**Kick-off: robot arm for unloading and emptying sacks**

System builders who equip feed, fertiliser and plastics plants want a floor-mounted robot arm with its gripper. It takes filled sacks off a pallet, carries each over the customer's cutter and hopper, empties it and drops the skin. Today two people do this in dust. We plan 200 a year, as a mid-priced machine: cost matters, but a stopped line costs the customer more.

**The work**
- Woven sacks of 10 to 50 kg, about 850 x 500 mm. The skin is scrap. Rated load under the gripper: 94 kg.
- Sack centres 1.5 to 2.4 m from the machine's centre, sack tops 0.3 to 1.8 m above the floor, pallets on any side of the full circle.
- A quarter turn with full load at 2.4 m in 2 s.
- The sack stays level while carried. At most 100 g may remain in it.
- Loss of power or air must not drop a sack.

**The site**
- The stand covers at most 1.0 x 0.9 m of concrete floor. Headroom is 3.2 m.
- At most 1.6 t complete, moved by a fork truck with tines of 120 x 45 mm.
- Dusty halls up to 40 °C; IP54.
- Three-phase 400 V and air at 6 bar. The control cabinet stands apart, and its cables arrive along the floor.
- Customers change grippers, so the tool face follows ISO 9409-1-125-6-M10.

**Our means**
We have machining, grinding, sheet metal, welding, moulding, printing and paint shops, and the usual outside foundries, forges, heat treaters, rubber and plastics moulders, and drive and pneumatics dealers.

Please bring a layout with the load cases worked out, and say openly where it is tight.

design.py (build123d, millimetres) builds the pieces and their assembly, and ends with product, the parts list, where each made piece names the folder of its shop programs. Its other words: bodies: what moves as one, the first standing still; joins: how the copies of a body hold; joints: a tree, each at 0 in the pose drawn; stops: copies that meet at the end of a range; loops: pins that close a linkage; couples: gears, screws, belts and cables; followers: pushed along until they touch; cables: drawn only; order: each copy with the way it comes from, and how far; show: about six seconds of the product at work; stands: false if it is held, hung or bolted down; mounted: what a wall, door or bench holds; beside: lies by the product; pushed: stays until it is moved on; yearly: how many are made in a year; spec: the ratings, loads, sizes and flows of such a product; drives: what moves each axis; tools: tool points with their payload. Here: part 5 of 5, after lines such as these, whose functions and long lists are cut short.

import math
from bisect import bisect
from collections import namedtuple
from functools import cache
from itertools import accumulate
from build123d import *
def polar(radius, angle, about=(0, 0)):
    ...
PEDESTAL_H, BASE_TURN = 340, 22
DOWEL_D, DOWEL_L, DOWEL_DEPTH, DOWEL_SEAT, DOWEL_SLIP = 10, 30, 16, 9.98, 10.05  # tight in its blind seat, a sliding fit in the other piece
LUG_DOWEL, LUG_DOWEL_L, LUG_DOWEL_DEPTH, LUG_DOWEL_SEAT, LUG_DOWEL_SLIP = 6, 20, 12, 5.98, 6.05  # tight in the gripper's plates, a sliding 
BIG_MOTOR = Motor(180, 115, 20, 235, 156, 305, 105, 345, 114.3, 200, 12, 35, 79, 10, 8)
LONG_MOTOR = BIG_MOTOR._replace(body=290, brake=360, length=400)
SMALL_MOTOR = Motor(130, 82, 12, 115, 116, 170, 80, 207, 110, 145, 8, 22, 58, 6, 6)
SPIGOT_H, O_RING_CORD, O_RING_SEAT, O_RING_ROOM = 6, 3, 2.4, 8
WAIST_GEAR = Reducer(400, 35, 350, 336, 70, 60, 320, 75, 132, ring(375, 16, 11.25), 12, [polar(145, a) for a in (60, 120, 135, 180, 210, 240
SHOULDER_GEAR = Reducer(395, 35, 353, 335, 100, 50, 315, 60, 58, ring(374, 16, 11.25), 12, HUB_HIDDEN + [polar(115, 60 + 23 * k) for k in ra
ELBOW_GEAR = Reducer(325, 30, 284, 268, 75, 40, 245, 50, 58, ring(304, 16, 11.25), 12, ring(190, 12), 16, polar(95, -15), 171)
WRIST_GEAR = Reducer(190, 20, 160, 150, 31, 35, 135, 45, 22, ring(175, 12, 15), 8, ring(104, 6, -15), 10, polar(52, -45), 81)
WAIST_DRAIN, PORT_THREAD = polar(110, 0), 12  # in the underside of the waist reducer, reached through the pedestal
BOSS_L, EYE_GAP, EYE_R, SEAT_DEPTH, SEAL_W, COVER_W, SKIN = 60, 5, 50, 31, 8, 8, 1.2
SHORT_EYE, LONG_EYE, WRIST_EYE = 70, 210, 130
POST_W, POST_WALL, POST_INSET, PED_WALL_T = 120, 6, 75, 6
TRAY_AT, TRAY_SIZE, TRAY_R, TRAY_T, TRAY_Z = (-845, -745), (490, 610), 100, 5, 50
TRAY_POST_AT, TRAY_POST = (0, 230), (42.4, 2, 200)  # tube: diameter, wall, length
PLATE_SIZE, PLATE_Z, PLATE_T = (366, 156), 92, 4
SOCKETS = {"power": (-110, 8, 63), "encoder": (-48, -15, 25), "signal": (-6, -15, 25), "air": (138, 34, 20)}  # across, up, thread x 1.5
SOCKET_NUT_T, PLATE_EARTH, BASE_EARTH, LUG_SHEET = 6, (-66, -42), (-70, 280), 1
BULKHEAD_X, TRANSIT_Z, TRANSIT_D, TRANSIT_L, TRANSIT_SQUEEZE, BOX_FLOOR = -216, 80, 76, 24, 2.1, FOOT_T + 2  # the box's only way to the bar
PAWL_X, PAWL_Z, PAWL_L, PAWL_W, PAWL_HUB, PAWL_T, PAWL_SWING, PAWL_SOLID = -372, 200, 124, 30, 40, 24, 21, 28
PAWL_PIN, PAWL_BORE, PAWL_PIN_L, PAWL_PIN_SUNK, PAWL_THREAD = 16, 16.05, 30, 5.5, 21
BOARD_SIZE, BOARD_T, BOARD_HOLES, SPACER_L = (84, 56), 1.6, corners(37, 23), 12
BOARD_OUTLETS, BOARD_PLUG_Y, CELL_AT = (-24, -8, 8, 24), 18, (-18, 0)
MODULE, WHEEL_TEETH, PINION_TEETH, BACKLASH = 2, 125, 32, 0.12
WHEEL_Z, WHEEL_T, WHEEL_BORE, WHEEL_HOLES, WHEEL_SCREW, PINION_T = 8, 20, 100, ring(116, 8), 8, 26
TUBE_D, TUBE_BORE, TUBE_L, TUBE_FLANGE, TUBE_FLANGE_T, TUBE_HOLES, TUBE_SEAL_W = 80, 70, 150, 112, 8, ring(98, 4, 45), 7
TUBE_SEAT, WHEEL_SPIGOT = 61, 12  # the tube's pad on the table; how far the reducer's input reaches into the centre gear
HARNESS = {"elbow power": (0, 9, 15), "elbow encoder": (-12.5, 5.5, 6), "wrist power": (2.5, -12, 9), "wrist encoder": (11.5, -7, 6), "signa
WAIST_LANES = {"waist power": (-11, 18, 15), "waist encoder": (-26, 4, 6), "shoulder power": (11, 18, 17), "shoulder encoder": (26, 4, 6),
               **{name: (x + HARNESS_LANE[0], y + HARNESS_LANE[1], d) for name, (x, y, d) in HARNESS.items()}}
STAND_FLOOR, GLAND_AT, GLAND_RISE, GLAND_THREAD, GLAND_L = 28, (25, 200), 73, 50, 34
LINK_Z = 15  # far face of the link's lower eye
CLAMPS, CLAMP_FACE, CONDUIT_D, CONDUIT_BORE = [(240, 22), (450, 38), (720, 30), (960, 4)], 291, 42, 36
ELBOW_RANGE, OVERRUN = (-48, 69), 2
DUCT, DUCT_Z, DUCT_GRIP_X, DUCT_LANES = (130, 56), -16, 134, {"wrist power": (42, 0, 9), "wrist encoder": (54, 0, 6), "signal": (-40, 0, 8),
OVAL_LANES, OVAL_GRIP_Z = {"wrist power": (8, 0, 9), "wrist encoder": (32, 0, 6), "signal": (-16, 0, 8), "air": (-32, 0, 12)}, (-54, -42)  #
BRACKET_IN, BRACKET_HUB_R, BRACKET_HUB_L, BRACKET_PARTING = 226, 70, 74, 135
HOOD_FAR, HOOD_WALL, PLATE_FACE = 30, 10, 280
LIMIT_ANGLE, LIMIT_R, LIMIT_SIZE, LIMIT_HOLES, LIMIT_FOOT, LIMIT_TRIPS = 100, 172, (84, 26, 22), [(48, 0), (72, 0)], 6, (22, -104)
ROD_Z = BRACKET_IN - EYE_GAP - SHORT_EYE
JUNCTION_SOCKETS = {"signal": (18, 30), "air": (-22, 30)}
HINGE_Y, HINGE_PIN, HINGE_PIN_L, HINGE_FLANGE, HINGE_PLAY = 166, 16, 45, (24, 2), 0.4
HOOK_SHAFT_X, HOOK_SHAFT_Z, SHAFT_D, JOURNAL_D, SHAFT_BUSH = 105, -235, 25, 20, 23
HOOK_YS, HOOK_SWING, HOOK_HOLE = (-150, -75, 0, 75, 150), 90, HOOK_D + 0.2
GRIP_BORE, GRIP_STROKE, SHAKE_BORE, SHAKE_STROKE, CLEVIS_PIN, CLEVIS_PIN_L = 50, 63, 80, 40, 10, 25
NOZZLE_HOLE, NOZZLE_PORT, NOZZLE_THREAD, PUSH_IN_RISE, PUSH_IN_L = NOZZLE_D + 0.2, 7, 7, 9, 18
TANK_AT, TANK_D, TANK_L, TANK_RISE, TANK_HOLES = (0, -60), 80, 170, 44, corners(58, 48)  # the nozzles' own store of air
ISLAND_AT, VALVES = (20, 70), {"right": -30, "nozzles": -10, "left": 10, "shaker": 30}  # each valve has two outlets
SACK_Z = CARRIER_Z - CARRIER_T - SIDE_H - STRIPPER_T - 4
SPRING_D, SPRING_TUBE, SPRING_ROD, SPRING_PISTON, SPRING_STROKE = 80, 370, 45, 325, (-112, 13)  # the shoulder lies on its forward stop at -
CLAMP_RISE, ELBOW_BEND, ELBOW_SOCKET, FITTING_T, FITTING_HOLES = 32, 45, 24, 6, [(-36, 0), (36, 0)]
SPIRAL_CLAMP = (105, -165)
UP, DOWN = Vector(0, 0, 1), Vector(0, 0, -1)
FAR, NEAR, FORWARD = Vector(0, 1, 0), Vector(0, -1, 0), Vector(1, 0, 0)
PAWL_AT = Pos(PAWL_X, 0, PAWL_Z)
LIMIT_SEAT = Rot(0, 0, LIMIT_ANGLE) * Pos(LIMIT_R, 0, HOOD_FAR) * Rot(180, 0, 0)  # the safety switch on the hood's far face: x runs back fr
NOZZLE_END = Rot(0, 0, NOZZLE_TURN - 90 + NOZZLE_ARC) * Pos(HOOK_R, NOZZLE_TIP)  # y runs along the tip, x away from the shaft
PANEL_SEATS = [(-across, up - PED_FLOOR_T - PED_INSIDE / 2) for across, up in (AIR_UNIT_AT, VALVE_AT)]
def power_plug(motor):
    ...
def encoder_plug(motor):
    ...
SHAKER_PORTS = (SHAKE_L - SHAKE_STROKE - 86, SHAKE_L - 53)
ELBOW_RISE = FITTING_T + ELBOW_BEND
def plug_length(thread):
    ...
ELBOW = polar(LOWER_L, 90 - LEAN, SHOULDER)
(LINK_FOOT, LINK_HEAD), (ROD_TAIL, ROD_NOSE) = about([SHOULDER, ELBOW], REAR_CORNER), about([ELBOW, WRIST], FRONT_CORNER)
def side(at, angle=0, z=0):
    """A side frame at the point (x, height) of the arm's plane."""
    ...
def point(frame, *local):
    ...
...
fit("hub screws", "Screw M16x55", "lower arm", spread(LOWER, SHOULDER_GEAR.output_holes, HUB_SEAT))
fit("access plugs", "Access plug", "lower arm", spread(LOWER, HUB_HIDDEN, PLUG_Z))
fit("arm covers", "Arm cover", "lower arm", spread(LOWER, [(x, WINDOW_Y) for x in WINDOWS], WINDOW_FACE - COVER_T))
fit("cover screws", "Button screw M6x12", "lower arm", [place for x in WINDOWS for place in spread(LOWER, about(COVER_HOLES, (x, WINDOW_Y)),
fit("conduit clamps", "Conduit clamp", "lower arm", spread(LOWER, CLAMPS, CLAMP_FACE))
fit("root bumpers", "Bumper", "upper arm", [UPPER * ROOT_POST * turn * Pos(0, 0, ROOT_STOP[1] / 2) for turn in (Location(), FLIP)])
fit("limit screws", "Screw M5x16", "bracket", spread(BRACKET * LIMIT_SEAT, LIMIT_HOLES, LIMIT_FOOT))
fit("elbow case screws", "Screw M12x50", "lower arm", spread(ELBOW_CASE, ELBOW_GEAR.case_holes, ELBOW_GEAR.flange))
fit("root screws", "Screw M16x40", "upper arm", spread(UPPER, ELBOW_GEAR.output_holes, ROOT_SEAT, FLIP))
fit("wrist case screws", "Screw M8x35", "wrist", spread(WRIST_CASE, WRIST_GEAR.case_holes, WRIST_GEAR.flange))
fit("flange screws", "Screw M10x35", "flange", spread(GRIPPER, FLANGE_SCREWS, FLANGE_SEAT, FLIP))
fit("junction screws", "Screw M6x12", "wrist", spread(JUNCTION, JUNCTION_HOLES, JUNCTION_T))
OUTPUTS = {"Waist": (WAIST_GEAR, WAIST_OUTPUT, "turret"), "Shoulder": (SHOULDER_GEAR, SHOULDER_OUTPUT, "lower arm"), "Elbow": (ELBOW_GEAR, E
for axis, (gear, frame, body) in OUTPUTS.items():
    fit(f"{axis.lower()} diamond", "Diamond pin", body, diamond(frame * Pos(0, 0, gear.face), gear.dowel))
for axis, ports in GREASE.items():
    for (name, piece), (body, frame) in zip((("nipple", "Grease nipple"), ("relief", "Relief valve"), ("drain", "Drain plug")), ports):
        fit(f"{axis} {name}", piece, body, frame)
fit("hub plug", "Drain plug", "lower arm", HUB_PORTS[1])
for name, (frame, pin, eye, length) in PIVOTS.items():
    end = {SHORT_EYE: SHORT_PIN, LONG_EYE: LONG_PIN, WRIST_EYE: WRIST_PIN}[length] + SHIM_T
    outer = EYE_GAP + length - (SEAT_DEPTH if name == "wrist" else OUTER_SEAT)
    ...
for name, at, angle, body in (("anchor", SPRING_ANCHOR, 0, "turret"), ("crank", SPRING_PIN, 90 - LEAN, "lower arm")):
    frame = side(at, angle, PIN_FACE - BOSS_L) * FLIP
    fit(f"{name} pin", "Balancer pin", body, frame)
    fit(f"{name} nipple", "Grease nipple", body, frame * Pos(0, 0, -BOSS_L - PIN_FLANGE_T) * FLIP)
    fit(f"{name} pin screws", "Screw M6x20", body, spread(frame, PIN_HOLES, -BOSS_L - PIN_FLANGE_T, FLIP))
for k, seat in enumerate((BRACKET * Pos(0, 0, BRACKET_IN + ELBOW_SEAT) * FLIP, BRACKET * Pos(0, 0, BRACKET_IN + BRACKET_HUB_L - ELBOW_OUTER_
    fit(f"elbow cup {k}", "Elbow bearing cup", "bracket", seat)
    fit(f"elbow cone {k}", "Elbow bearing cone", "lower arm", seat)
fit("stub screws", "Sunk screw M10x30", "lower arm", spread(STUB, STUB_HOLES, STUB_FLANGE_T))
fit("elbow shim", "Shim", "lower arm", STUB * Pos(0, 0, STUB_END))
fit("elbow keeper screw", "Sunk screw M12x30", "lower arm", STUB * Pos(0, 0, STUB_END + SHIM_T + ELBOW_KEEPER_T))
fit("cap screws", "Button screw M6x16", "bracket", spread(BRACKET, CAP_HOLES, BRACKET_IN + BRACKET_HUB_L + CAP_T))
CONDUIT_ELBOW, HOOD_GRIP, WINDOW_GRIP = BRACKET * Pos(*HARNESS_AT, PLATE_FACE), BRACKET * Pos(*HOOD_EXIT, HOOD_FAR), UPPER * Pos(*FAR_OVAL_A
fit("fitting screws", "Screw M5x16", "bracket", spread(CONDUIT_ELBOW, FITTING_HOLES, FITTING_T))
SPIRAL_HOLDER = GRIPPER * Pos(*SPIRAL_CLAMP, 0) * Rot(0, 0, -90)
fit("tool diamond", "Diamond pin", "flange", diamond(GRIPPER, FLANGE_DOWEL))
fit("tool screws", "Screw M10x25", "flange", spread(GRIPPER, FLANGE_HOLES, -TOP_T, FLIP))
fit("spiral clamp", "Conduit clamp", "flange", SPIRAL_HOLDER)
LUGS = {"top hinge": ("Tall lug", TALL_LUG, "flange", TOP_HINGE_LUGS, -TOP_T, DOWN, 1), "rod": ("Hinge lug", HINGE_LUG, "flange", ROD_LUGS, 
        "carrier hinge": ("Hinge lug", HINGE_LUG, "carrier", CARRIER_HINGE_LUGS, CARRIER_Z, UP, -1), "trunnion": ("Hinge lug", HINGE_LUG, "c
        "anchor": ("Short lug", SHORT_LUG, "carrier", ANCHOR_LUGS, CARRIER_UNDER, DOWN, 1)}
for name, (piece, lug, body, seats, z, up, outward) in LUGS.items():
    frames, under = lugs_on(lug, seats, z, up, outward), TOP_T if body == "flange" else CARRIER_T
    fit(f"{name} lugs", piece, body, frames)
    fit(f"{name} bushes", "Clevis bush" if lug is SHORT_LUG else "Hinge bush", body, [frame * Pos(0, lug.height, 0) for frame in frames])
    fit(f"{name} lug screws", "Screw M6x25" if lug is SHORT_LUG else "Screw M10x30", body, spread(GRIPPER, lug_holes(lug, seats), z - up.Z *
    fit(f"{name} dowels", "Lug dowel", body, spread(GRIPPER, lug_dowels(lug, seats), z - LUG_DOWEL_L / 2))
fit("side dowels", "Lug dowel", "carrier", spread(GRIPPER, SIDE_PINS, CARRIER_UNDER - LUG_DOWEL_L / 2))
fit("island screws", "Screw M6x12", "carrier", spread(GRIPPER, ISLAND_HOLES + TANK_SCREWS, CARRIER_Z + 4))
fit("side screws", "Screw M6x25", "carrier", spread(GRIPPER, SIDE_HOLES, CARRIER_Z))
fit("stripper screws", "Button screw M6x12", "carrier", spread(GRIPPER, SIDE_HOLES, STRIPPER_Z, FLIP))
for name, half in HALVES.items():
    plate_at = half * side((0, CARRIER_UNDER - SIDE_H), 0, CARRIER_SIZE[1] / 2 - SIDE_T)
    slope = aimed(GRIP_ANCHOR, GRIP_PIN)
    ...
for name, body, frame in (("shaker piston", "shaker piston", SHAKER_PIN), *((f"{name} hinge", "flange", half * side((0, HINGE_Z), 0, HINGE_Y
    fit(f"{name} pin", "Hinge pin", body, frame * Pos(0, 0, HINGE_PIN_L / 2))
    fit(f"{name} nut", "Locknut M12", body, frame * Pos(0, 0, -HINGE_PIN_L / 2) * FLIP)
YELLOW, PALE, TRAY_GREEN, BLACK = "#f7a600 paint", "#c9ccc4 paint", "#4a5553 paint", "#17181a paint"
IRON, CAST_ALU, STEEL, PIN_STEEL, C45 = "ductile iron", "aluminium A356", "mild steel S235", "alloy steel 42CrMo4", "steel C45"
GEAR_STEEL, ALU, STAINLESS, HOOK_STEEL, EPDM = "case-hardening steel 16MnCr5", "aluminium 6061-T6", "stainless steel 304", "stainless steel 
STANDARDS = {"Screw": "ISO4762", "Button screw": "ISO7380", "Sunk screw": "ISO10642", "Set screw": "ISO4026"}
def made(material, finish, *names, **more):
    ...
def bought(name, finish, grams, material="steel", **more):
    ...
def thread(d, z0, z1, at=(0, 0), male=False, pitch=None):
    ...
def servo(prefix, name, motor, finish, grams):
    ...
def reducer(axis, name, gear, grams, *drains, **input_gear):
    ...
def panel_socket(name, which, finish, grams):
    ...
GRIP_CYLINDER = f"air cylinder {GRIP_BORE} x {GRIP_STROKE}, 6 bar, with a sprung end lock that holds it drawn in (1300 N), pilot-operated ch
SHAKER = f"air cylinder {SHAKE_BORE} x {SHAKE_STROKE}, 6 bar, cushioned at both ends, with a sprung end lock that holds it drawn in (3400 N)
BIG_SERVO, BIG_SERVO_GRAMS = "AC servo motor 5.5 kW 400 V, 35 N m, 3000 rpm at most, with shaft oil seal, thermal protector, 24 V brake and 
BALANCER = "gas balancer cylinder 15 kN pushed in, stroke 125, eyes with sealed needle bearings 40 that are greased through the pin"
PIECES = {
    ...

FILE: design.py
    **made(STEEL, YELLOW, "Arm cover", "Junction bracket", "Gland bracket"), **made(ALU, YELLOW, "Elbow cap"),
    **made(GEAR_STEEL, "steel", "Centre gear", "Pinion"),
    **made(PIN_STEEL, "blackened steel", "Short pin", "Long pin", "Elbow stub"),
    **made(PIN_STEEL, YELLOW, "Wrist pin"), **made(GEAR_STEEL, YELLOW, "Balancer pin"), **made(C45, YELLOW, "Tool flange"),
    **made(C45, "blackened steel", "Keeper", "Elbow keeper", "Pinion keeper", "Wrist sleeve", "Centring ring", "Cable tube"),
    **made(ALU, "aluminium", "Gripper plate", "Carrier", "Short lug", "Hinge lug", "Tall lug", "Side plate"),
    **made(STAINLESS, "stainless steel", "Stripper", "Hook shaft", "Lever"), **made(HOOK_STEEL, "stainless steel", "Hook"),

    **made(STAINLESS, "stainless steel", "Nozzle", threads=[{"male": False, "d": NOZZLE_PORT, "pitch": 1, "from": [-SHAFT_D / 2, 0, 0], "to": [NOZZLE_THREAD - SHAFT_D / 2, 0, 0]}]),
    **made("FR4", "green", "Battery board"),
    **servo("Servo", BIG_SERVO, BIG_MOTOR, BLACK, BIG_SERVO_GRAMS), **servo("Elbow servo", BIG_SERVO, BIG_MOTOR, YELLOW, BIG_SERVO_GRAMS),
    **servo("Shoulder servo", "AC servo motor 7.5 kW 400 V, 48 N m, 3000 rpm at most, with shaft oil seal, thermal protector, 24 V brake and absolute encoder", LONG_MOTOR, BLACK, (24000, 11500, 6000, 1000)),
    **servo("Wrist servo", "AC servo motor 1.3 kW 400 V, 8.3 N m, 3000 rpm at most, with shaft oil seal, thermal protector, 24 V brake and absolute encoder", SMALL_MOTOR, "#b9bdc0 paint", (5800, 2400, 2200, 600)),
    **reducer("Waist", "hollow cycloidal reducer size 320, 35.61:1", WAIST_GEAR, (26000, 49000, 5000), WAIST_DRAIN, threads=[thread(WHEEL_SCREW, 0, -14, at) for at in WHEEL_HOLES]),
    **reducer("Shoulder", "cycloidal reducer size 700, 171:1", SHOULDER_GEAR, (30000, 70000, 1600)),
    **reducer("Elbow", "cycloidal reducer size 320, 171:1", ELBOW_GEAR, (14000, 29000, 1300)),
    **reducer("Wrist", "cycloidal reducer size 40, 81:1", WRIST_GEAR, (3400, 5600, 450)),
    "Balancer tube": bought(BALANCER, "#3a3532 paint", 7000), "Balancer rod": bought(BALANCER, "blackened steel", 5200),
    "Grip cylinder": bought(GRIP_CYLINDER, "aluminium", 950, "aluminium"), "Grip piston": bought(GRIP_CYLINDER, "steel", 400),
    "Shaker cylinder": bought(SHAKER, "aluminium", 1650, "aluminium"), "Shaker piston": bought(SHAKER, "steel", 750),
    "Bearing cup": bought("tapered roller bearing 32008 X", "steel", 90), "Bearing cone": bought("tapered roller bearing 32008 X", "steel", 180),
    "Elbow bearing cup": bought("tapered roller bearing 32012 X", "steel", 200), "Elbow bearing cone": bought("tapered roller bearing 32012 X", "steel", 390),
    "Pivot seal": bought("radial lip seal 52 x 68 x 8 NBR", "black rubber", 18, "rubber NBR"), "Elbow seal": bought("radial lip seal 75 x 95 x 8 NBR", "black rubber", 32, "rubber NBR"),
    "Waist seal": bought("radial lip seal 405 x 430 x 15 NBR", "black rubber", 380, "rubber NBR"), "End cover": bought("sealing cap 68 x 8 NBR on steel", "black rubber", 30, "rubber NBR"),
    **{f"{name} O-ring": {"bought": f"ORING {int(bore)}x{O_RING_CORD}", "material": "rubber NBR"} for name, bore in (("Motor", BIG_MOTOR.spigot), ("Wrist", SMALL_MOTOR.spigot), ("Tube", TUBE_D))},
    "Tube seal": bought("radial lip seal 80 x 100 x 7 NBR", "black rubber", 32, "rubber NBR"), "Shim": bought("shim DIN 988 13 x 19 x 1", "steel", 1),
    "Clevis bush": bought("plain bush 10 x 12 x 12, PTFE-lined bronze", "bronze", 3, "bronze"), "Shaft bush": bought("flanged plain bush 20 x 23 x 11.5, PTFE-lined bronze", "bronze", 14, "bronze"),
    "Clevis pin": bought("shoulder screw ISO 7379 10 x 25 M8", "blackened steel", 29, threads=[thread(8, -25, -38, male=True)]),
    **{name: bought(f"shoulder screw ISO 7379 16 x {length} M12", "blackened steel", grams, threads=[thread(12, -length, -length - 18, male=True)]) for name, length, grams in (("Hinge pin", HINGE_PIN_L, 120), ("Pawl pin", PAWL_PIN_L, 98))},
    "Hinge bush": bought("flanged plain bush 16 x 20 x 22, oiled sintered bronze", "bronze", 19, "bronze"),
    "Wear sleeve": bought("seal wear sleeve 400 x 405 x 20, hardened and plunge-ground", "steel", 490),
    "Diamond pin": bought("diamond locating pin 10 x 30, hardened, shank ground to m6, with tapered nose", "steel", 14),
    "Bumper": bought("polyurethane bumper 40 x 30, M10 stud", "black rubber", 70, "rubber", threads=[thread(10, 0, -14, male=True)]),
    "Short bumper": bought("polyurethane bumper 40 x 15, M10 stud", "black rubber", 48, "rubber", threads=[thread(10, 0, -14, male=True)]),
    "Access plug": bought("blanking plug 28", "#f7a600 rubber", 5, "rubber EPDM"),
    "Cable holder": bought("slit cable insert 70 with eleven holes", "black rubber", 70, "rubber NBR"), "Cable bush": bought("cable bush 38", "black rubber", 2, "rubber EPDM"),
    "Hood insert": bought("slit cable insert 40 with seven holes", "black rubber", 9, "rubber NBR"), "Window insert": bought("slit cable insert 108 x 44 with four holes", "black rubber", 60, "rubber NBR"),
    "Root insert": bought("slit cable insert 130 x 56 with four holes", "black rubber", 170, "rubber NBR"),
    "Cable transit": bought("split sealing cable transit 76 with eleven holes, IP65", "black rubber", 130, "rubber EPDM"),
    "Grease nipple": bought("grease nipple M10 x 1.5", "zinc steel", 9, threads=[thread(10, 0, -8, male=True)]),
    "Relief valve": bought("grease relief valve M10 x 1.5, opens at 0.3 bar", "brass", 10, "brass", threads=[thread(10, 0, -8, male=True)]),
    "Drain plug": bought("socket screw plug M10 x 1.5, with thread seal", "zinc steel", 4, threads=[thread(10, 0, -8, male=True)]),
    "Conduit clamp": bought("conduit holder NW 36, M8 stud", "#c4c6c4 plastic", 45, "PA6", threads=[thread(8, 0, -12, male=True)]),
    "Conduit elbow": bought("flanged swept conduit elbow NW 36", "#9a9d9e plastic", 110, "PA6"),
    "Conduit gland": bought("conduit gland NW 36, M50 x 1.5, with strain relief", "#9a9d9e plastic", 50, "PA6", threads=[thread(GLAND_THREAD, 0, -12, male=True, pitch=1.5)]),
    "Gland nut": bought("gland locknut M50 x 1.5", "chrome", 36, "brass", threads=[thread(GLAND_THREAD, 0, SOCKET_NUT_T, pitch=1.5)]),
    "Limit switch": bought("inductive safety switch 24 V, PL d, two outputs that open when iron comes within 8 mm", "black plastic", 110, "PBT-GF30"),
    "Board spacer": bought("hexagon spacer M3 x 12", "brass", 2, "brass", threads=[thread(3, 0, -PLATE_T, male=True), thread(3, SPACER_L, SPACER_L - 8)]),
    "Power socket": panel_socket("sealed keyed connector M63, 500 V, 29 poles: four of 80 A, nine of 46 A, sixteen of 13 A, with its plug", "power", "#8d9194 paint", 1250),
    "Encoder socket": panel_socket("sealed keyed connector M25, 19 poles, 60 V 3 A, with its plug", "encoder", "#8d9194 paint", 210),
    "Signal socket": panel_socket("sealed keyed connector M25, 24 poles, 60 V 5 A, with its plug", "signal", "#8d9194 paint", 210),
    "Air coupling": panel_socket("sealed bulkhead air coupling M20 for hose 12 x 8, 10 bar", "air", "chrome", 110),
    **{f"Socket nut M{d}": bought(f"gland locknut M{d} x 1.5", "chrome", round(d * d / 70), "brass", threads=[thread(d, 0, SOCKET_NUT_T, pitch=1.5)]) for _, _, d in SOCKETS.values()},
    "Earth lug": bought("crimp ring terminal M6, 6 mm2", "zinc steel", 3, "copper"),
    "Push-in fitting": bought("push-in swivel elbow 6, M7, with sealing ring", "chrome", 9, "brass", threads=[thread(NOZZLE_PORT, 0, 2 - NOZZLE_THREAD, male=True, pitch=1)]),
    "Air tank": bought("air reservoir 0.75 l, 10 bar, filled through a non-return valve and an orifice of 1.2", "aluminium", 620, "aluminium"),
    "Air unit": bought("filter-regulator G3/8, 10 bar, with gauge and 24 V pressure switch", "#b4b8b8 paint", 950, "aluminium"),
    "Dump valve": bought("soft-start and dump valve G3/8, 24 V 2 W, with 0.4 l reservoir", "#a9adb0 paint", 1100, "aluminium"),
    "Valve island": bought("valve island 24 V 1 W: two bistable 5/2 valves and one 5/2 with spring return behind a non-return valve, one twin 3/2 that is normally closed and has its own inlet", "#55595c paint", 750, "aluminium"),
    "Dowel": {"bought": f"ISO2338 {DOWEL_D}x{DOWEL_L}"}, "Lug dowel": {"bought": f"ISO2338 {LUG_DOWEL}x{LUG_DOWEL_L}"},
    "Locknut M6": {"bought": "ISO7040 M6"}, "Locknut M8": {"bought": "ISO7040 M8"}, "Locknut M12": {"bought": "ISO7040 M12"},
    **{name: {"bought": f"{STANDARDS[kind]} M{size}"} for name, _, _ in SETS.values() for kind, _, size in [name.partition(" M")] if kind in STANDARDS},
    "Sack": bought("woven sack, slit", "white fabric", 5000, "fabric", prop=True),
}


def first(*names):
    return [f"{name}-1" for name in names]


# ---- Bodies and joins
BODIES = {
    "frame": [], "pawl": first("Stop pawl"),
    "turret": first("Turret", "Waist reducer output", "Waist seal", "Tube O-ring", "Cable tube", "Cable holder", "Balancer stand", "Link post", "Shoulder reducer case",
                    "Gland bracket", "Conduit gland", "Gland nut"),
    "centre gear": first("Centre gear", "Tube seal", "Waist reducer input"), "waist rotor": first("Pinion", "Pinion keeper"), "shoulder rotor": first("Shoulder reducer input"),
    "lower arm": first("Lower arm", "Shoulder reducer output", "Elbow reducer case", "Elbow stub", "Elbow keeper"),
    "balancer tube": first("Balancer tube"), "balancer rod": first("Balancer rod"),
    "upper arm": first("Upper arm", "Root insert", "Window insert", "Elbow reducer output"), "elbow rotor": first("Elbow reducer input"),
    "bracket": first("Elbow bracket", "Elbow seal", "Elbow cap", "Conduit elbow", "Hood insert", "Limit switch"), "link": first("Bowed link"), "rod": first("Upper rod"),
    "wrist": first("Wrist housing", "Junction bracket", "Wrist sleeve", "Wrist servo stator", "Wrist servo brake", "Wrist servo encoder", "Wrist O-ring", "Wrist reducer case"),
    "wrist rotor": first("Wrist servo rotor", "Wrist reducer input"), "flange": first("Wrist reducer output", "Tool flange", "Centring ring", "Gripper plate"),
    "carrier": first("Carrier", "Stripper", "Valve island", "Air tank", "Sack"), "shaker barrel": first("Shaker cylinder"), "shaker piston": first("Shaker piston"),
}
for name, (_, body, _) in SETS.items():
    BODIES.setdefault(body, []).extend(copies(name) if body != "frame" else [])


def joined(how, host, guests):
    return [[guest, host, how] for guest in guests]


EYES = {"link": "Bowed link-1", "rod": "Upper rod-1", "upper arm": "Upper arm-1"}
WALLS = [*copies("side walls"), "End wall-1", "Air panel-1"]
TABLE_PINS = ["stand dowel", "stand diamond", "post dowel", "post diamond"]
# Screws are set with thread locker; those that reach into grease, and the faces of reducers and stub, with liquid sealant. Neither is listed
JOINS = [
    *(join for host in first("Floor plate", "Top plate") for join in joined("weld", host, copies("pedestal posts") + WALLS)),
    *(join for host in ["Floor plate-1", *copies("side walls")] for join in joined("weld", host, copies("fork tubes"))),
    *joined("weld", "Tray pan-1", [*copies("tray rims"), "Tray post-1"]), [*copies("tray rims"), "weld"],
    *([bush, host, "press"] for bush, host in zip(copies("cable bushes"), first("Tray post", "Tray pan"))),
    *([*first(guest, host), "press"] for guest, host in (("Cable holder", "Cable tube"), ("Hood insert", "Elbow bracket"), ("Root insert", "Upper arm"), ("Window insert", "Upper arm"), ("Tube seal", "Centre gear"),
                                                        ("Cable transit", "Base"), ("Wear sleeve", "Waist reducer case"))),
    *joined("press", "Top plate-1", copies("base dowel", "base diamond")), *joined("press", "Turret-1", [*copies(*TABLE_PINS), "Waist seal-1"]), *joined("press", "Gripper plate-1", copies("tool diamond")),
    *([one(f"{axis.lower()} diamond"), f"{axis} reducer output-1", "press"] for axis in OUTPUTS),
    *joined("press", "Lower arm-1", copies("access plugs")), *joined("press", "Elbow bracket-1", [*copies("elbow cup 0", "elbow cup 1"), "Elbow seal-1"]),
    *(join for name, pivot in PIVOTS.items() for join in joined("press", EYES[pivot.eye], copies(f"{name} cup 0", f"{name} cup 1", f"{name} seal", f"{name} closure"))),
    *([bush, lug, "press"] for name in LUGS for bush, lug in zip(copies(f"{name} bushes"), copies(f"{name} lugs"))),
    *(join for name in HALVES for join in (*joined("press", one(f"{name} side plate"), copies(f"{name} shaft bushes")), *joined("press", one(f"{name} lever"), copies(f"{name} lever bush")),
                                           *joined("weld", one(f"{name} shaft"), copies(f"{name} lever")))),
    *(join for name, (_, _, body, *_) in LUGS.items() for join in joined("press", "Gripper plate-1" if body == "flange" else "Carrier-1", copies(f"{name} dowels"))),
    *joined("press", "Carrier-1", copies("side dowels")),
]


# ---- Joints. Hinges in the arm's plane turn about +y, so that positive is forward and down.
def heading(frame, *local):
    return [round(b - a, 6) for a, b in zip(point(frame), point(frame, *local))]


def hinge(name, host, moves, frame, way=1, **more):
    return {"name": name, "type": "hinge", "on": host, "moves": moves, "at": point(frame), "axis": heading(frame, 0, 0, way), **more}


def pivot(name, host, moves, frame, **more):
    return hinge(name, host, moves, frame, -1, **more)


def stroke(name, host, moves, frame, travel):
    return {"name": name, "type": "slide", "on": host, "moves": moves, "at": point(frame), "axis": heading(frame, 1, 0, 0), "range": travel}


def loop(a, b, frame):
    return {"between": [a, b], "at": point(frame), "axis": list(FAR)}


def frame_of(name):
    return SETS[name][2][0]


JOINTS = [
    hinge("waist", "frame", "turret", TURRET, range=[BASE_TURN - 180, BASE_TURN + 180]),
    hinge("pawl", "frame", "pawl", BASE * PAWL_AT * Pos(0, 0, PAWL_T / 2), range=[-PAWL_SWING, PAWL_SWING]),
    pivot("shoulder", "turret", "lower arm", LOWER, range=[-55, 65], after={"elbow": 33}),
    pivot("elbow", "lower arm", "upper arm", UPPER, range=list(ELBOW_RANGE), after={"shoulder": 28}),
    pivot("bracket", "lower arm", "bracket", side(ELBOW, 0, BRACKET_IN + BRACKET_HUB_L / 2)),
    pivot("link", "turret", "link", side(LINK_FOOT, 0, LINK_Z + SHORT_EYE / 2)),
    pivot("rod", "bracket", "rod", side(ROD_TAIL, 0, ROD_Z + SHORT_EYE / 2)),
    pivot("wrist", "upper arm", "wrist", HAND),
    hinge("flange", "wrist", "flange", GRIPPER, range=[-360, 360]),
    pivot("balancer swing", "turret", "balancer tube", SPRING_TUBE_AT), stroke("balancer stroke", "balancer tube", "balancer rod", SPRING_TUBE_AT, list(SPRING_STROKE)),
    hinge("centre gear", "turret", "centre gear", WHEEL), hinge("waist rotor", "turret", "waist rotor", WAIST_MOTOR, -1), hinge("shoulder rotor", "turret", "shoulder rotor", SHOULDER_MOTOR, -1),
    hinge("elbow rotor", "upper arm", "elbow rotor", ELBOW_MOTOR, -1), hinge("wrist rotor", "wrist", "wrist rotor", WRIST_MOTOR, -1),
    pivot("carrier", "flange", "carrier", GRIPPER * side((0, HINGE_Z))),
    pivot("shaker swing", "carrier", "shaker barrel", SHAKER_BARREL), stroke("shake", "shaker barrel", "shaker piston", SHAKER_BARREL, [0, SHAKE_STROKE]),
    *(joint for name in HALVES for joint in (pivot(f"{name} hooks", "carrier", f"{name} hooks", frame_of(f"{name} shaft")), pivot(f"{name} swing", "carrier", f"{name} barrel", frame_of(f"{name} barrel")),
                                             stroke(f"{name} grip", f"{name} barrel", f"{name} piston", frame_of(f"{name} barrel"), [0, GRIP_STROKE]))),
]
LOOPS = [loop("link", "bracket", side(LINK_HEAD)), loop("rod", "wrist", side(ROD_NOSE, 0, ROD_Z + SHORT_EYE / 2)), loop("balancer rod", "lower arm", SPRING_ROD_AT),
         loop("shaker piston", "flange", SHAKER_PIN), *(loop(f"{name} piston", f"{name} hooks", frame_of(f"{name} piston")) for name in HALVES)]


def geared(follows, drive, axis, ratio):
    return {"follows": follows, "drive": drive, "ratio": ratio, "between": first(f"{axis} reducer input", f"{axis} reducer output"), "unit": True}


# The motors of waist and elbow ride on their reducers' outputs, and so make one turn less than the catalogue's ratio.
COUPLES = [geared("centre gear", "waist", "Waist", WAIST_GEAR.ratio - 1), {"follows": "waist rotor", "drive": "centre gear", "ratio": -WHEEL_TEETH / PINION_TEETH, "between": first("Pinion", "Centre gear")},
           geared("shoulder rotor", "shoulder", "Shoulder", SHOULDER_GEAR.ratio), geared("elbow rotor", "elbow", "Elbow", ELBOW_GEAR.ratio - 1), geared("wrist rotor", "flange", "Wrist", WRIST_GEAR.ratio)]


def drive(joint, by, rated, peak, speed, brake=True):
    return {"joint": joint, "by": by, "rated": rated, "peak": peak, "speed": speed, "brake": brake}


# The reducers' ratings, which lie under motor x ratio x 0.8, and the cylinders' pull and push at 6 bar.
# At worst the shoulder bears 7640 N m, of which the balancer takes 1450; that leaves 6190 for the drive, whose current limit sets its peak.
# Its main bearing allows 15 kN m about its rear load point. There the balancer, 412 away, gives 6.2, the waist's peak torque 6.7 and centrifugal force 1.4; with the weight across these, 14.4.
# Level, the shaker is locked: its lock holds 630 N m and its air 520 more, and the full load asks 634 at full reach, speed and acceleration.
# The hooks are locked in the sack: each lock holds 34 N m against 13 from the load. A lock opens only to air on the port that drives its rod out.
DRIVES = [drive("waist", copies("waist stator", "waist rotor"), 3100, 7800, 125), drive("shoulder", copies("shoulder stator", "shoulder rotor"), 6500, 11000, 105),
          drive("elbow", copies("elbow stator", "elbow rotor"), 3100, 7800, 105), drive("flange", first("Wrist servo stator", "Wrist servo rotor"), 410, 1030, 220),
          drive("shake", first("Shaker cylinder", "Shaker piston"), 2820, 3010, 200, False), *(drive(f"{name} grip", copies(f"{name} barrel", f"{name} piston"), 1060, 1180, 300, False) for name in HALVES)]


# ---- Order of assembly
def put(what, way=UP, travel=100, **more):
    """what: the name of a set, a copy or a group, or a list of such."""
    names = [copy for name in ([what] if isinstance(what, str) else what) for copy in (copies(name) if name in SETS else [name])]
    return {"put": names, "from": list(way), "travel": travel, **more}


def built(name, steps, way, travel, **more):
    return [{"group": name, "steps": [{"put": steps[0]["put"]}, *steps[1:]]}, put(f"@{name}", way, travel, **more)]


def reducer_unit(axis):
    return first(*(f"{axis} reducer {part}" for part in ("case", "output", "input")))


def motor_unit(axis):
    return [f"{axis} {part}" for part in ("stator", "rotor", "brake", "encoder")]


def out_of(frame, way=1):
    return Vector(heading(frame, 0, 0, way))


def screwed_in(*names, way=1, travel=20):
    """One step for each copy of these sets, along its own axis."""
    return [put(copy, out_of(frame, way), travel) for name in names for copy, frame in zip(copies(name), SETS[name][2])]


def motor_steps(axis, travel):
    """The O-ring goes on the motor's spigot first."""
    return built(f"{axis} motor", [put(motor_unit(axis)), put(f"{axis} ring", NEAR)], FAR, travel)


def along(name, way=1):
    return out_of(PIVOTS[name].frame, way)


def eye_steps(name):
    """The seal keeps the inner cone in."""
    return [put([f"{name} cup 0", f"{name} cone 0"], along(name, -1), 50), put(f"{name} seal", along(name, -1), 30), put(f"{name} cup 1", along(name), 60)]


def pin_steps(name):
    return [put(f"{name} pin", along(name, -1), 240), put(f"{name} pin screws", along(name, -1), 30)]


def keeper_steps(name):
    return [put(f"{name} shim", along(name), 40), put(f"{name} keeper", along(name), 40), put(f"{name} keeper screw", along(name), 50)]


def closed_pivot(name):
    return [*pin_steps(name), put(f"{name} cone 1", along(name), 60), *keeper_steps(name), put(f"{name} closure", along(name), 20)]


def lug_steps(name, way):
    return [put(f"{name} dowels", way, 30), put(f"{name} lugs", way, 30), put(f"{name} lug screws", -way, 40), *screwed_in(f"{name} bushes", way=-1, travel=24)]


def trunnion_steps(k):
    inward = out_of(SETS["trunnion lugs"][2][k], -1)
    return built(f"trunnion lug {k + 1}", [put(copies("trunnion lugs")[k]), put(copies("trunnion bushes")[k], inward, 24)], -inward, 24)


def clevis_steps(name, travel=44):
    return [*screwed_in(f"{name} pin", travel=travel), *screwed_in(f"{name} nut", travel=travel / 4 + 3)]


def hook_steps(name):
    shaft, half = frame_of(f"{name} shaft"), HALVES[name]
    steps = [put(f"{name} shaft"), put(f"{name} lever", heading(half, 0, 1, 0), 70), put(f"{name} lever bush", heading(half, 0, 1, 0), 14), put([f"{name} hooks", f"{name} nozzle"], heading(shaft, 1, 0, 0), 30),
             put(f"{name} set screws", heading(shaft, 0, -1, 0), 12), *screwed_in(f"{name} nozzle fitting", travel=10)]
    return built(f"{name} hook row", steps, FAR, 540, turn={"at": point(shaft), "axis": heading(shaft, 0, 0, -1), "angle": HOOK_SWING})


def cylinder_steps(name, k):
    steps = [put(copies("anchor lugs")[k]), put(copies("anchor bushes")[k], heading(HALVES[name], 0, 1, 0), 14), put([f"{name} barrel", f"{name} piston"], DOWN, 40), *clevis_steps(f"{name} barrel")]
    return [*built(f"{name} cylinder", steps, heading(HALVES[name], -1, 0, 0), 320), *clevis_steps(f"{name} piston")]


def side_steps(name):
    out = heading(HALVES[name], 0, -1, 0)
    return built(f"{name} side", [put(f"{name} side plate"), put(f"{name} shaft bushes", -Vector(out), 20)], out, 30)


BEHIND = Vector(heading(FLOOR, -1, 0, 0))
# The balancer is pinned uncharged and filled last; the sack is picked in use, not fitted
ORDER = [
    {"put": ["Floor plate-1"]}, put(["pedestal posts", "fork tubes"]), put(WALLS, UP, 320), put("Top plate-1"), put(first("Air unit", "Dump valve"), BEHIND, 200), put("air screws", BEHIND, 200),
    *(put(rim) for rim in copies("tray rims")), put("Tray pan-1"), put("Tray post-1"), *(put(bush, way, 10) for bush, way in zip(copies("cable bushes"), (UP, DOWN))),
    put(["base dowel", "base diamond"]), put("Base-1"), put("base bolts"), put("base earth lug"), put("earth screw"), put("Cable transit-1", BEHIND, 220),
    *screwed_in("pawl bumpers"), put("Stop pawl-1"), put("Pawl pin-1"),
    *built("connectors", [put("Connector plate-1"), put(first("Power socket", "Encoder socket", "Signal socket", "Air coupling"), BEHIND, 30), put([f"{name} socket nut" for name in SOCKETS], -BEHIND, 20),
                          put("earth stud", BEHIND, 20), put("plate earth lug", -BEHIND, 20), put("earth nut", -BEHIND, 20), put("Box gasket-1", -BEHIND, 40)], BEHIND, 60),
    put("plate screws", BEHIND, 20),
    *built("hatch", [put("Battery hatch-1"), *(put(what, -BEHIND, 20) for what in ("Hatch gasket-1", "board spacers", "Battery board-1", "board screws"))], BEHIND, 60), put("hatch screws", BEHIND, 20),
    *built("waist reducer", [put(reducer_unit("Waist")), put("Wear sleeve-1"), *screwed_in("waist drain", "waist diamond")], UP, 100), put("waist case screws"), put("Centre gear-1"), put("wheel screws"), put("Tube seal-1"),
    *built("turret", [put("Turret-1"), put("Waist seal-1", DOWN, 30), put(TABLE_PINS)], UP, 150), put("table screws"), *screwed_in("waist nipple", "waist relief"), put("Tube O-ring-1"), put("Cable tube-1", UP, 170), put("tube screws"), put("Cable holder-1", UP, 50),
    *built("waist motor", [put(motor_unit("waist")), put("waist ring", DOWN), put("Pinion-1", DOWN), put("Pinion keeper-1", DOWN), put("pinion screw", DOWN)], UP, 150), put("waist motor screws", UP, 60),
    put("Balancer stand-1"), put("stand screws", UP, 50),
    put("Gland bracket-1", UP, 270), put("gland screws", UP, 20), put("Conduit gland-1", NEAR, 70), put("Gland nut-1", FAR, 20), put("Link post-1"), put("post screws", UP, 55), *screwed_in("stop bumpers", travel=16),
    put(reducer_unit("Shoulder"), NEAR, 160), put("shoulder case screws", NEAR, 60), *motor_steps("shoulder", 100), put("shoulder motor screws", FAR, 60), put("shoulder end screw", NEAR, 150),
    *screwed_in("shoulder relief", "shoulder drain", "shoulder diamond"),
    *built("lower arm", [put("Lower arm-1"), put("arm covers", FAR, 20), put("cover screws", FAR, 20), put("conduit clamps", NEAR, 20)], NEAR, 320),
    put("hub screws", NEAR, 280), put("access plugs", NEAR, 40), *screwed_in("shoulder nipple", "hub plug", "elbow relief", "elbow drain"),
    put(first("Balancer tube", "Balancer rod"), (-1, 0, 0.6), 600, turn={"at": point(SPRING_ROD_AT), "axis": list(FAR), "angle": 30}),
    put(["anchor pin", "crank pin"], NEAR, 180), put(["anchor pin screws", "crank pin screws"], NEAR, 30), *screwed_in("anchor nipple", "crank nipple"),
    put(reducer_unit("Elbow"), FAR, 120), put("elbow case screws", FAR, 60), *screwed_in("elbow diamond"),
    *built("upper arm", [put("Upper arm-1"), *eye_steps("wrist"), put("wrist cone 1", FAR, 60), put("wrist closure", FAR, 20), *screwed_in("root bumpers", "elbow nipple", travel=16), put("Window insert-1", FAR, 30),
                         {"put": ["Root insert-1"], "path": [heading(UPPER, -80, 0, 0), heading(UPPER, 0, 0, -110)]}], FAR, 200), put("root screws", FAR, 150), *motor_steps("elbow", 200),
    put("elbow motor screws", FAR, 120), put("elbow end screw", NEAR, 130), put("Elbow stub-1", NEAR, 30), put("stub screws", NEAR, 40),
    *built("bracket", [put("Elbow bracket-1"), put(["elbow cup 0", "elbow cone 0"], FAR, 50), put("Elbow seal-1", FAR, 20), put("elbow cup 1", NEAR, 50), put("Limit switch-1", FAR, 20), put("limit screws", FAR, 30),
                       put("Conduit elbow-1", NEAR, 20), put("fitting screws", NEAR, 20), put("Hood insert-1", FAR, 20)], NEAR, 300),
    put("elbow cone 1", NEAR, 50), put("elbow shim", NEAR, 30), put("Elbow keeper-1", NEAR, 30), put("elbow keeper screw", NEAR, 40), put("Elbow cap-1", NEAR, 20), put("cap screws", NEAR, 20),

    *built("wrist", [put("Wrist housing-1"), *screwed_in("wrist nipple", "wrist relief"), put(reducer_unit("Wrist"), DOWN, 130), put("wrist case screws", DOWN, 40), put("Wrist O-ring-1", UP, 30), put(first(*(f"Wrist servo {part}" for part in ("stator", "rotor", "brake", "encoder"))), UP, 330),
                     put("wrist motor screws", UP, 40), put("wrist end screw", DOWN, 130), *screwed_in("wrist diamond"), put("Tool flange-1", DOWN, 20), put("flange screws", DOWN, 50), *screwed_in("wrist drain"),
                     put("Junction bracket-1", FAR, 20), *screwed_in("junction screws", *(f"wrist {name} {part}" for name in JUNCTION_SOCKETS for part in ("socket", "nut")), travel=14)], FORWARD, 150),
    *pin_steps("wrist"), put("Wrist sleeve-1", FAR, 60), *keeper_steps("wrist"),
    *built("link", [put("Bowed link-1"), *eye_steps("link foot"), *eye_steps("link head")], (-1, 0, 0.4), 300), *closed_pivot("link foot"), *closed_pivot("link head"),
    *built("rod", [put("Upper rod-1"), *eye_steps("rod tail"), *eye_steps("rod nose")], UP, 200), *closed_pivot("rod tail"), *closed_pivot("rod nose"),
    *built("gripper top", [put("Gripper plate-1"), *lug_steps("top hinge", DOWN), *lug_steps("rod", DOWN), put("Centring ring-1", UP, 30), *screwed_in("tool diamond", "spiral clamp")], DOWN, 40), put("tool screws", DOWN, 40),
    *built("gripper", [put("Carrier-1"), *lug_steps("carrier hinge", UP), put(first("Shaker cylinder", "Shaker piston"), DOWN, 220), *trunnion_steps(0), *trunnion_steps(1), put("trunnion dowels", UP, 30), put("trunnion lug screws", UP, 40),
                       put(first("Valve island", "Air tank")), put("island screws", UP, 20), *side_steps("right"), put("Stripper-1", DOWN, 40), *hook_steps("right"), *hook_steps("left"), *side_steps("left"), put("side dowels", UP, 30), put("side screws", UP, 30),
                       put("stripper screws", DOWN, 20), *cylinder_steps("right", 0), *cylinder_steps("left", 1), put("anchor dowels", UP, 30), put("anchor lug screws", UP, 30)], DOWN, 150),
    *(step for name in ("right hinge", "left hinge", "shaker piston") for step in clevis_steps(name, 64)), put("Sack-1", DOWN, 120),
]


# ---- Cables
def via(body, frame, *spots):
    """Points (x, y, z) of a frame; a fourth entry is the cable's direction there."""
    return [[body, point(frame, *spot[:3]), *([heading(frame, *spot[3])] if spot[3:] else [])] for spot in spots]


def cable(d, finish, *runs):
    return {"d": d, "finish": finish, "through": [spot for run in runs for spot in run]}


def plugged(body, frame, plug):
    return via(body, frame, (*plug, -FORWARD))


def from_socket(name, across=0, up=0):
    return via("frame", REAR_PLATE, (SOCKETS[name][0] + across, SOCKETS[name][1] + up, 12, UP))


def at_lug(name, way):
    return via("frame", EARTH_POINTS[name], (20, 0, 3.5, way))


def from_board(outlet):
    return via("frame", BOARD, (BOARD_OUTLETS[outlet], BOARD_PLUG_Y, BOARD_T + 8, UP))


def service_loop(name, way):
    """Across the box to the side way and back: slack enough to draw the plate or its hatch 200 off."""
    a, b, _ = WAIST_LANES[name]
    a, b = way * a, b / 2
    return via("frame", TRANSIT, (0, 50 + b, a / 2 - 122, FORWARD * way), (way * (112 - a / 2), 14 + b / 2, a / 4 - 100, NEAR), (way * (62 + a), b - 16, a / 2 - 64, FORWARD * -way))


def up_the_waist(name, way):
    """Through the box to its transit, then through a loop of a metre in the pedestal that takes the waist's twist, to the insert in the tube."""
    a, b, _ = WAIST_LANES[name]
    slack = via("frame", BASE, (b - 125, a, b + 40), (b - 105, a, -40), (b - 100, a, -150), (-10, a, b - 245), (70 - b, a, -160))
    return service_loop(name, way) + via("frame", TRANSIT, (a, b, 0, UP), (a, b, TRANSIT_L, UP)) + slack + via("frame", WAIST_OUTPUT, (a, b, -140, UP)) + via("turret", TURRET, (a, b, TUBE_SEAT + TUBE_FLANGE_T, UP))


def into_the_conduit(name, way):
    """On from the tube to the gland."""
    x, y, _ = HARNESS[name]
    return up_the_waist(name, way) + via("turret", GLAND, (x - 14, y, -112, UP), (x, y, -16, UP), (x, y, 4, UP))


def through_the_hood(name):
    """From the conduit's end round the elbow, and across the hood to its insert."""
    x, y, _ = HARNESS[name]
    out, up = polar(ELBOW_BEND + y, 45, (-ELBOW_BEND, FITTING_T))
    bend = via("bracket", CONDUIT_ELBOW, (x, -ELBOW_BEND - 2, ELBOW_RISE + y, FAR), (x, out, up, FAR + DOWN), (x, y, FITTING_T, DOWN), (x, y, -BOSS_L, DOWN))
    return bend + via("bracket", HOOD_GRIP, (x, y, HOOD_WALL + 5, DOWN), (x, y, -5, DOWN))


def down_the_upper_arm(name):
    across = DUCT_LANES[name][0]
    inside = via("upper arm", UPPER, (100, across, -110, UP), (104, across, -45), (DUCT_GRIP_X + 10, across, DUCT_Z, FORWARD), (556, 48 + across / 4, 0), (970, across / 4, 22, FORWARD))
    return inside + via("upper arm", WINDOW_GRIP, (*OVAL_LANES[name][:2], 6, DOWN))


def outside_the_plate(name, lane):
    x, y, size = SOCKETS[name]
    return via("frame", REAR_PLATE, (x, y, -PLATE_T - plug_length(size), DOWN)) + via("frame", FLOOR, (-640, x - 130, 400)) + via("frame", TRAY, (TRAY_POST_AT[0] + lane[0], TRAY_POST_AT[1] + lane[1], TRAY_Z + TRAY_POST[2], DOWN), (TRAY_POST_AT[0] + lane[0], TRAY_POST_AT[1] + lane[1], 10, DOWN))


def port(name, x):
    return via(f"{name} barrel", frame_of(f"{name} barrel"), (x, 0, GRIP_BORE / 2 + 10, DOWN))


def at_nozzle(name):
    return via(f"{name} hooks", frame_of(f"{name} nozzle fitting"), (PUSH_IN_L, 0, PUSH_IN_RISE, -FORWARD))


def at_tank(up, way):
    return via("carrier", TANK, (-TANK_L / 2 - 10, 0, TANK_RISE + up, FORWARD * way))


def from_valve(name, outlet, way=-1):
    return via("carrier", ISLAND, (VALVES[name] + 8 * outlet - 4, 35 * way, 15, FAR * way))


def to_junction(name):
    return via("wrist", WRIST_SOCKETS[name], (0, 0, -12, UP))


def into_spiral(name, across):
    return via("wrist", WRIST_SOCKETS[name], (0, 0, plug_length(SOCKETS[name][2]), UP)) + via("wrist", SPIRAL_START, (across, 0, 0, UP))


def out_of_spiral(across):
    return (via("flange", SPIRAL_HOLDER, (12, across, CLAMP_RISE, FORWARD), (62, across, -15, DOWN)) + via("carrier", GRIPPER, (SPIRAL_CLAMP[0] + across, -170, -62, FAR), (112 + across, 20, -80))
            + via("carrier", ISLAND, (42, across, 15, -FORWARD)))


POWER, ENCODER, GREY, WHITE, RED, BLUE, EARTH = "#1d1d1f rubber", "#2b2f2c rubber", "#77746f plastic", "#dcdcda plastic", "#c8505a plastic", "#9fb4c4 plastic", "#8fa82a plastic"
AIR_UNIT, DUMP_VALVE = (AIR_PANEL * Pos(*seat, PED_WALL_T) for seat in PANEL_SEATS)
GRIP_PORTS, SPIRAL_START = (50, GRIP_L - 53), HAND * frame_at((200, -125, -140), (1, 1, 0), (1, -1, 0))
# Rails, all from the controller's cabinet, which is left out (three-phase 400 V, 15 kVA):
# - 400 V from four servo drives, through the power socket: motor 2 takes 20 A, on contacts of 80 A and 4 x 6 mm2; motors 1 and 3 take 15 A, on contacts of 46 A and 4 x 4 mm2; each 42 A for seconds.
#   Motor 4 takes 5 A, 15 A for seconds, on contacts of 46 A and 4 x 1 mm2. Grouped as they lie, at 40 C, these cores bear 20, 16 and 6 A (IEC 60204-1); the drives limit and fuse them.
# - Earth: the fourth contact of 80 A to a stud on the connector plate, from there a core in each motor's cable, and a lead of 6 mm2 from the cabinet to a screw on the base; paint is masked under the lugs.
# - 24 V 5 A for the brakes, one relay output each (1 A; 0.5 A on axis 4), on eight contacts of 13 A and a pair in each motor's power cable.
# - The motors' thermal protectors, each to the trip input of its drive, on the other eight contacts of 13 A and a second pair in each power cable.
# - 5 V 0.6 A and the four serial lines of the encoders, through the encoder socket to the battery board; one lead from there to each encoder.
#   The board's 3.6 V cell alone feeds their battery pins, so that they warn when it runs low; it comes out with its hatch, and is changed with the drives off and the 5 V on.
# - 24 V 1 A from the I/O board, through the signal sockets of base and wrist: seven solenoids and six reed switches on the gripper; pressure switch and dump valve in the pedestal.
# - 24 V 50 mA from the safety relay, through the base's signal socket, to the upper arm's safety switch; its two outputs lie in the stop circuit.
# - Air at 6 bar: filter-regulator, dump valve, air couplings of base and wrist, valve island, in hose 12 x 8. A 5/2 valve works each cylinder.
#   The nozzles blow in pulses from the tank, each through a 3/2 valve that is shut at rest. Shaker (420 Nl/min) and the tank's orifice (70) together leave 5.5 bar at the island.
# The stop buttons on cabinet and pendant open two channels, which take the torque off all drives and drop the brakes; the hooks stay locked, and the shaker draws in and locks.
# The drives' safe position monitor does the same when an axis leaves its braking curve, so that no stop is met at speed.
# The arm harness holds the leads of axes 3 and 4, the safety switch's, the gripper's signals and its air. From the gland to the elbow they lie in the grey conduit, which is split lengthwise, and aren't drawn there
# The pale spiral, signal lead and air hose coiled together, is drawn as its envelope; it stretches fourfold, and the flange's whole turn each way takes under threefold
# Cable ties and the reed switches' leads to the island are not drawn
CABLES = [
    cable(26, GREY, outside_the_plate("power", (-5, 0))), cable(8, GREY, outside_the_plate("encoder", (12, 4.5))), cable(8, GREY, outside_the_plate("signal", (12, -4.5))),
    cable(7, ENCODER, from_socket("encoder"), via("frame", REAR_PLATE, (-30, -36, 100), (110, -40, 140), (140, -20, 80)), via("frame", BOARD, (0, -BOARD_PLUG_Y, BOARD_T + 8, DOWN))),
    cable(15, POWER, from_socket("power", -12, 12), up_the_waist("waist power", 1), via("turret", TURRET, (-45, 48, 160), (-125, 66, 265), (-185, 115, 345)), plugged("turret", WAIST_MOTOR, power_plug(BIG_MOTOR))),
    cable(6, ENCODER, from_board(0), up_the_waist("waist encoder", -1), via("turret", TURRET, (-50, 20, 130), (-80, 56, 165), (-130, 72, 320), (-140, 130, 405)), plugged("turret", WAIST_MOTOR, encoder_plug(BIG_MOTOR))),
    cable(17, POWER, from_socket("power", 12, 12), up_the_waist("shoulder power", 1), via("turret", TURRET, (42, 26, 132), (103, 82, 156, FAR), (104, 270, 166, FAR), (100, 480, 280)), plugged("turret", SHOULDER_MOTOR, power_plug(LONG_MOTOR))),
    cable(6, ENCODER, from_board(1), up_the_waist("shoulder encoder", -1), via("turret", TURRET, (55, 12, 112), (104, 70, 128, FAR), (106, 300, 148, FAR), (135, 535, 305)), plugged("turret", SHOULDER_MOTOR, encoder_plug(LONG_MOTOR))),
    cable(15, POWER, from_socket("power", -12, -8), into_the_conduit("elbow power", 1)), cable(9, POWER, from_socket("power", 3, -16), into_the_conduit("wrist power", 1)),
    cable(6, ENCODER, from_board(2), into_the_conduit("elbow encoder", -1)), cable(6, ENCODER, from_board(3), into_the_conduit("wrist encoder", -1)),
    cable(8, ENCODER, from_socket("signal", -3), into_the_conduit("signal", 1)), cable(5, ENCODER, from_socket("signal", 5), into_the_conduit("limit", 1)), cable(12, RED, from_socket("air"), into_the_conduit("air", -1)),
    cable(5, ENCODER, through_the_hood("limit"), via("bracket", BRACKET, (85, 290, -22), (10, 315, -2), (-44, 292, 19)), via("bracket", BRACKET * LIMIT_SEAT, (LIMIT_SIZE[0], 0, LIMIT_SIZE[2] / 2, -FORWARD))),
    cable(5, EARTH, from_socket("power", 18, -8), via("frame", REAR_PLATE, (-66, -12, 50), (-26, -46, 30)), at_lug("plate", -FORWARD)),
    cable(5, EARTH, at_lug("base", FORWARD), via("frame", BASE, (-66, 385, 10)), via("frame", FLOOR, (-40, 402, 60), (60, 430, 4), (160, 440, 4))),
    cable(CONDUIT_D, GREY, via("turret", GLAND, (0, 0, 4, UP), (0, 0, GLAND_L, UP)), via("turret", TURRET, (54, -312, 156), (130, -348, 156), (220, -354, 162)), via("lower arm", LOWER, (-95, -52, 350), (50, -35, 340)),
          via("lower arm", LOWER, *((*at, CLAMP_FACE + CLAMP_RISE, FORWARD) for at in CLAMPS)), via("bracket", BRACKET, (55, -35, 345), (140, 80, 340)),
          via("bracket", CONDUIT_ELBOW, *((0, -ELBOW_BEND - depth, ELBOW_RISE, FAR) for depth in (ELBOW_SOCKET, 2)))),
    cable(15, POWER, through_the_hood("elbow power"), via("upper arm", UPPER, (135, 280, -130), (240, 190, -250), (225, 30, -260)), plugged("upper arm", ELBOW_MOTOR, power_plug(BIG_MOTOR))),
    cable(6, ENCODER, through_the_hood("elbow encoder"), via("upper arm", UPPER, (105, 295, -150), (215, 190, -295), (195, 30, -310)), plugged("upper arm", ELBOW_MOTOR, encoder_plug(BIG_MOTOR))),
    cable(9, WHITE, through_the_hood("wrist power"), via("upper arm", UPPER, (112, 255, -110), (140, 225, -250), (135, 120, -280), (115, 55, -200)), down_the_upper_arm("wrist power"),
          via("wrist", HAND, (-140, 60, -135), (30, 150, -110), (95, 146, -35)), plugged("wrist", WRIST_MOTOR, power_plug(SMALL_MOTOR))),
    cable(6, WHITE, through_the_hood("wrist encoder"), via("upper arm", UPPER, (124, 266, -90), (120, 245, -255), (118, 130, -290), (105, 68, -200)), down_the_upper_arm("wrist encoder"),
          via("wrist", HAND, (-130, 85, -125), (30, 190, -110), (115, 190, -35)), plugged("wrist", WRIST_MOTOR, encoder_plug(SMALL_MOTOR))),
    *(cable(HARNESS[name][2], WHITE, through_the_hood(name), via("upper arm", UPPER, (165, 260 - 2 * gap, -130), (280 + gap, 150, -240), (255 + gap, -10 - gap, -285), (150, -45 - gap, -215)), down_the_upper_arm(name),
            via("wrist", HAND, (-170, 50, -160 - gap), (0, 115, -165 - gap), (120 + 3 * gap, 85, -145 - gap)), to_junction(name)) for name, gap in (("signal", 0), ("air", 14))),
    *(cable(HARNESS[name][2], WHITE, run) for name, across in (("signal", -6), ("air", 6)) for run in (into_spiral(name, across), out_of_spiral(across))),
    cable(CONDUIT_D, WHITE, via("wrist", SPIRAL_START, (0, 0, 0, UP)), via("wrist", HAND, (325, -148, -110), (378, -135, 10)), via("flange", SPIRAL_HOLDER, (-12, 0, CLAMP_RISE, FORWARD), (12, 0, CLAMP_RISE, FORWARD))),
    *(cable(6, BLUE, from_valve("right", k, 1), via("carrier", GRIPPER, (-40, 126 + 7 * k, -108, -FORWARD), (-105, 100 + 15 * k, -135, DOWN), *[(-10, 130, -180)] * k), port("right", x)) for k, x in enumerate(GRIP_PORTS)),
    *(cable(6, BLUE, from_valve("left", k), via("carrier", GRIPPER, (18 + 8 * k, -25, -130), (20 - 14 * k, -105, -165)), port("left", x)) for k, x in enumerate(GRIP_PORTS)),
    *(cable(6, BLUE, from_valve("shaker", k), via("carrier", GRIPPER, (72 + 8 * k, 4, -108), (125, -50 + 8 * k, -102), (200, -75 + 8 * k, -96), (268, -42, -125 + 29 * k)), via("shaker barrel", SHAKER_BARREL, (x, -SHAKE_BORE / 2 - 10, 0, FAR))) for k, x in enumerate(SHAKER_PORTS)),
    cable(6, BLUE, from_valve("nozzles", 1), via("carrier", GRIPPER, (14, 4, -132, DOWN), (40, -34, -165), (105, -37, -180), (130, -55, -218)), at_nozzle("right")),
    cable(6, BLUE, from_valve("nozzles", 0), via("carrier", GRIPPER, (-6, 6, -132, DOWN), (-40, 34, -165), (-105, 37, -180), (-130, 55, -218)), at_nozzle("left")),
    cable(6, BLUE, via("carrier", ISLAND, (-42, 12, 15, -FORWARD)), via("carrier", GRIPPER, (-125, 60, -100), (-145, -20, -78)), at_tank(12, 1)),
    cable(8, BLUE, at_tank(-12, -1), via("carrier", GRIPPER, (-128, -28, -98), (-100, 40, -108)), via("carrier", ISLAND, (-42, -12, 15, FORWARD))),
    cable(12, RED, via("frame", AIR_UNIT, (50, -22, 57, FORWARD)), via("frame", AIR_PANEL, (20, -10, 70), (0, -60, 70), (-75, -95, 62)), via("frame", DUMP_VALVE, (-120, -36, 54, FORWARD))),
    cable(12, RED, via("frame", DUMP_VALVE, (120, -36, 54, FORWARD)), via("frame", AIR_PANEL, (225, -70, 110), (205, 60, 150), (60, 130, 190), (-110, 220, 215)), via("frame", REAR_PLATE, (*SOCKETS["air"][:2], -PLATE_T - plug_length(SOCKETS["air"][2]), UP))),
    cable(12, RED, via("frame", AIR_UNIT, (-50, -22, 57, -FORWARD)), via("frame", AIR_PANEL, (-200, -10, 110), (-170, -120, 170)), via("frame", FLOOR, (-560, 60, 6))),
    cable(5, ENCODER, via("frame", AIR_UNIT, (28, -86, 57, NEAR)), via("frame", AIR_PANEL, (-60, -110, 140)), via("frame", FLOOR, (-560, 40, 4))),
    cable(5, ENCODER, via("frame", DUMP_VALVE, (0, 4, 80, UP)), via("frame", FLOOR, (-470, -20, 50), (-560, 25, 4))),
]

product = {
    "name": "Four-axis sack depalletizing and unpacking robot",
    "yearly": 200,
    "pieces": PIECES,
    "bodies": BODIES,
    "joins": JOINS,
    "joints": JOINTS,
    "loops": LOOPS,
    "couples": COUPLES,
    "followers": [{"joint": "pawl", "between": first("Stop pawl", "Turret"), "pushed": True}],
    "stops": [{"joint": "pawl", "at": way * PAWL_SWING, "between": ["Stop pawl-1", bumper]} for way, bumper in zip((1, -1), copies("pawl bumpers"))],
    "drives": DRIVES,
    "tools": [{"on": "Stripper-1", "at": point(GRIPPER, 0, 0, SACK_Z), "payload_kg": 94}],  # on top of the gripper's own mass
    "cables": CABLES,
    "order": ORDER,
    "show": [{"move": {"waist": -80, "shoulder": 20, "elbow": 18, "flange": 80, "right grip": GRIP_STROKE, "left grip": GRIP_STROKE}, "seconds": 1.5},
             {"move": {"right grip": 0, "left grip": 0}, "seconds": 0.5},
             {"move": {"waist": -40, "shoulder": -25, "elbow": 20, "flange": 40}, "seconds": 1},
             {"move": {"waist": 30, "shoulder": 5, "elbow": -5, "flange": -30}, "seconds": 1},
             *({"move": {"shake": SHAKE_STROKE * way}, "seconds": 0.25} for way in (1, 0, 1, 0)),
             {"move": {"waist": 0, "shoulder": 0, "elbow": 0, "flange": 0}, "seconds": 1}],
    "stands": False,
    "mounted": ["Floor plate-1"],
    "beside": [*copies("tray rims", "cable bushes"), "Tray pan-1", "Tray post-1"],
    "spec": {"grams": 1240000,
             "volts": 400, "ip": 54, "mates": [["Tool flange-1", "PCD 125"]],
             "flows": [{"of": "air", "bar": 6, "in": point(frame_of(f"{name} nozzle fitting"), PUSH_IN_L - 2, 0, PUSH_IN_RISE), "out": point(frame_of(f"{name} nozzle") * NOZZLE_END, 0, -20, 0), "bore": 3} for name in HALVES]},
}
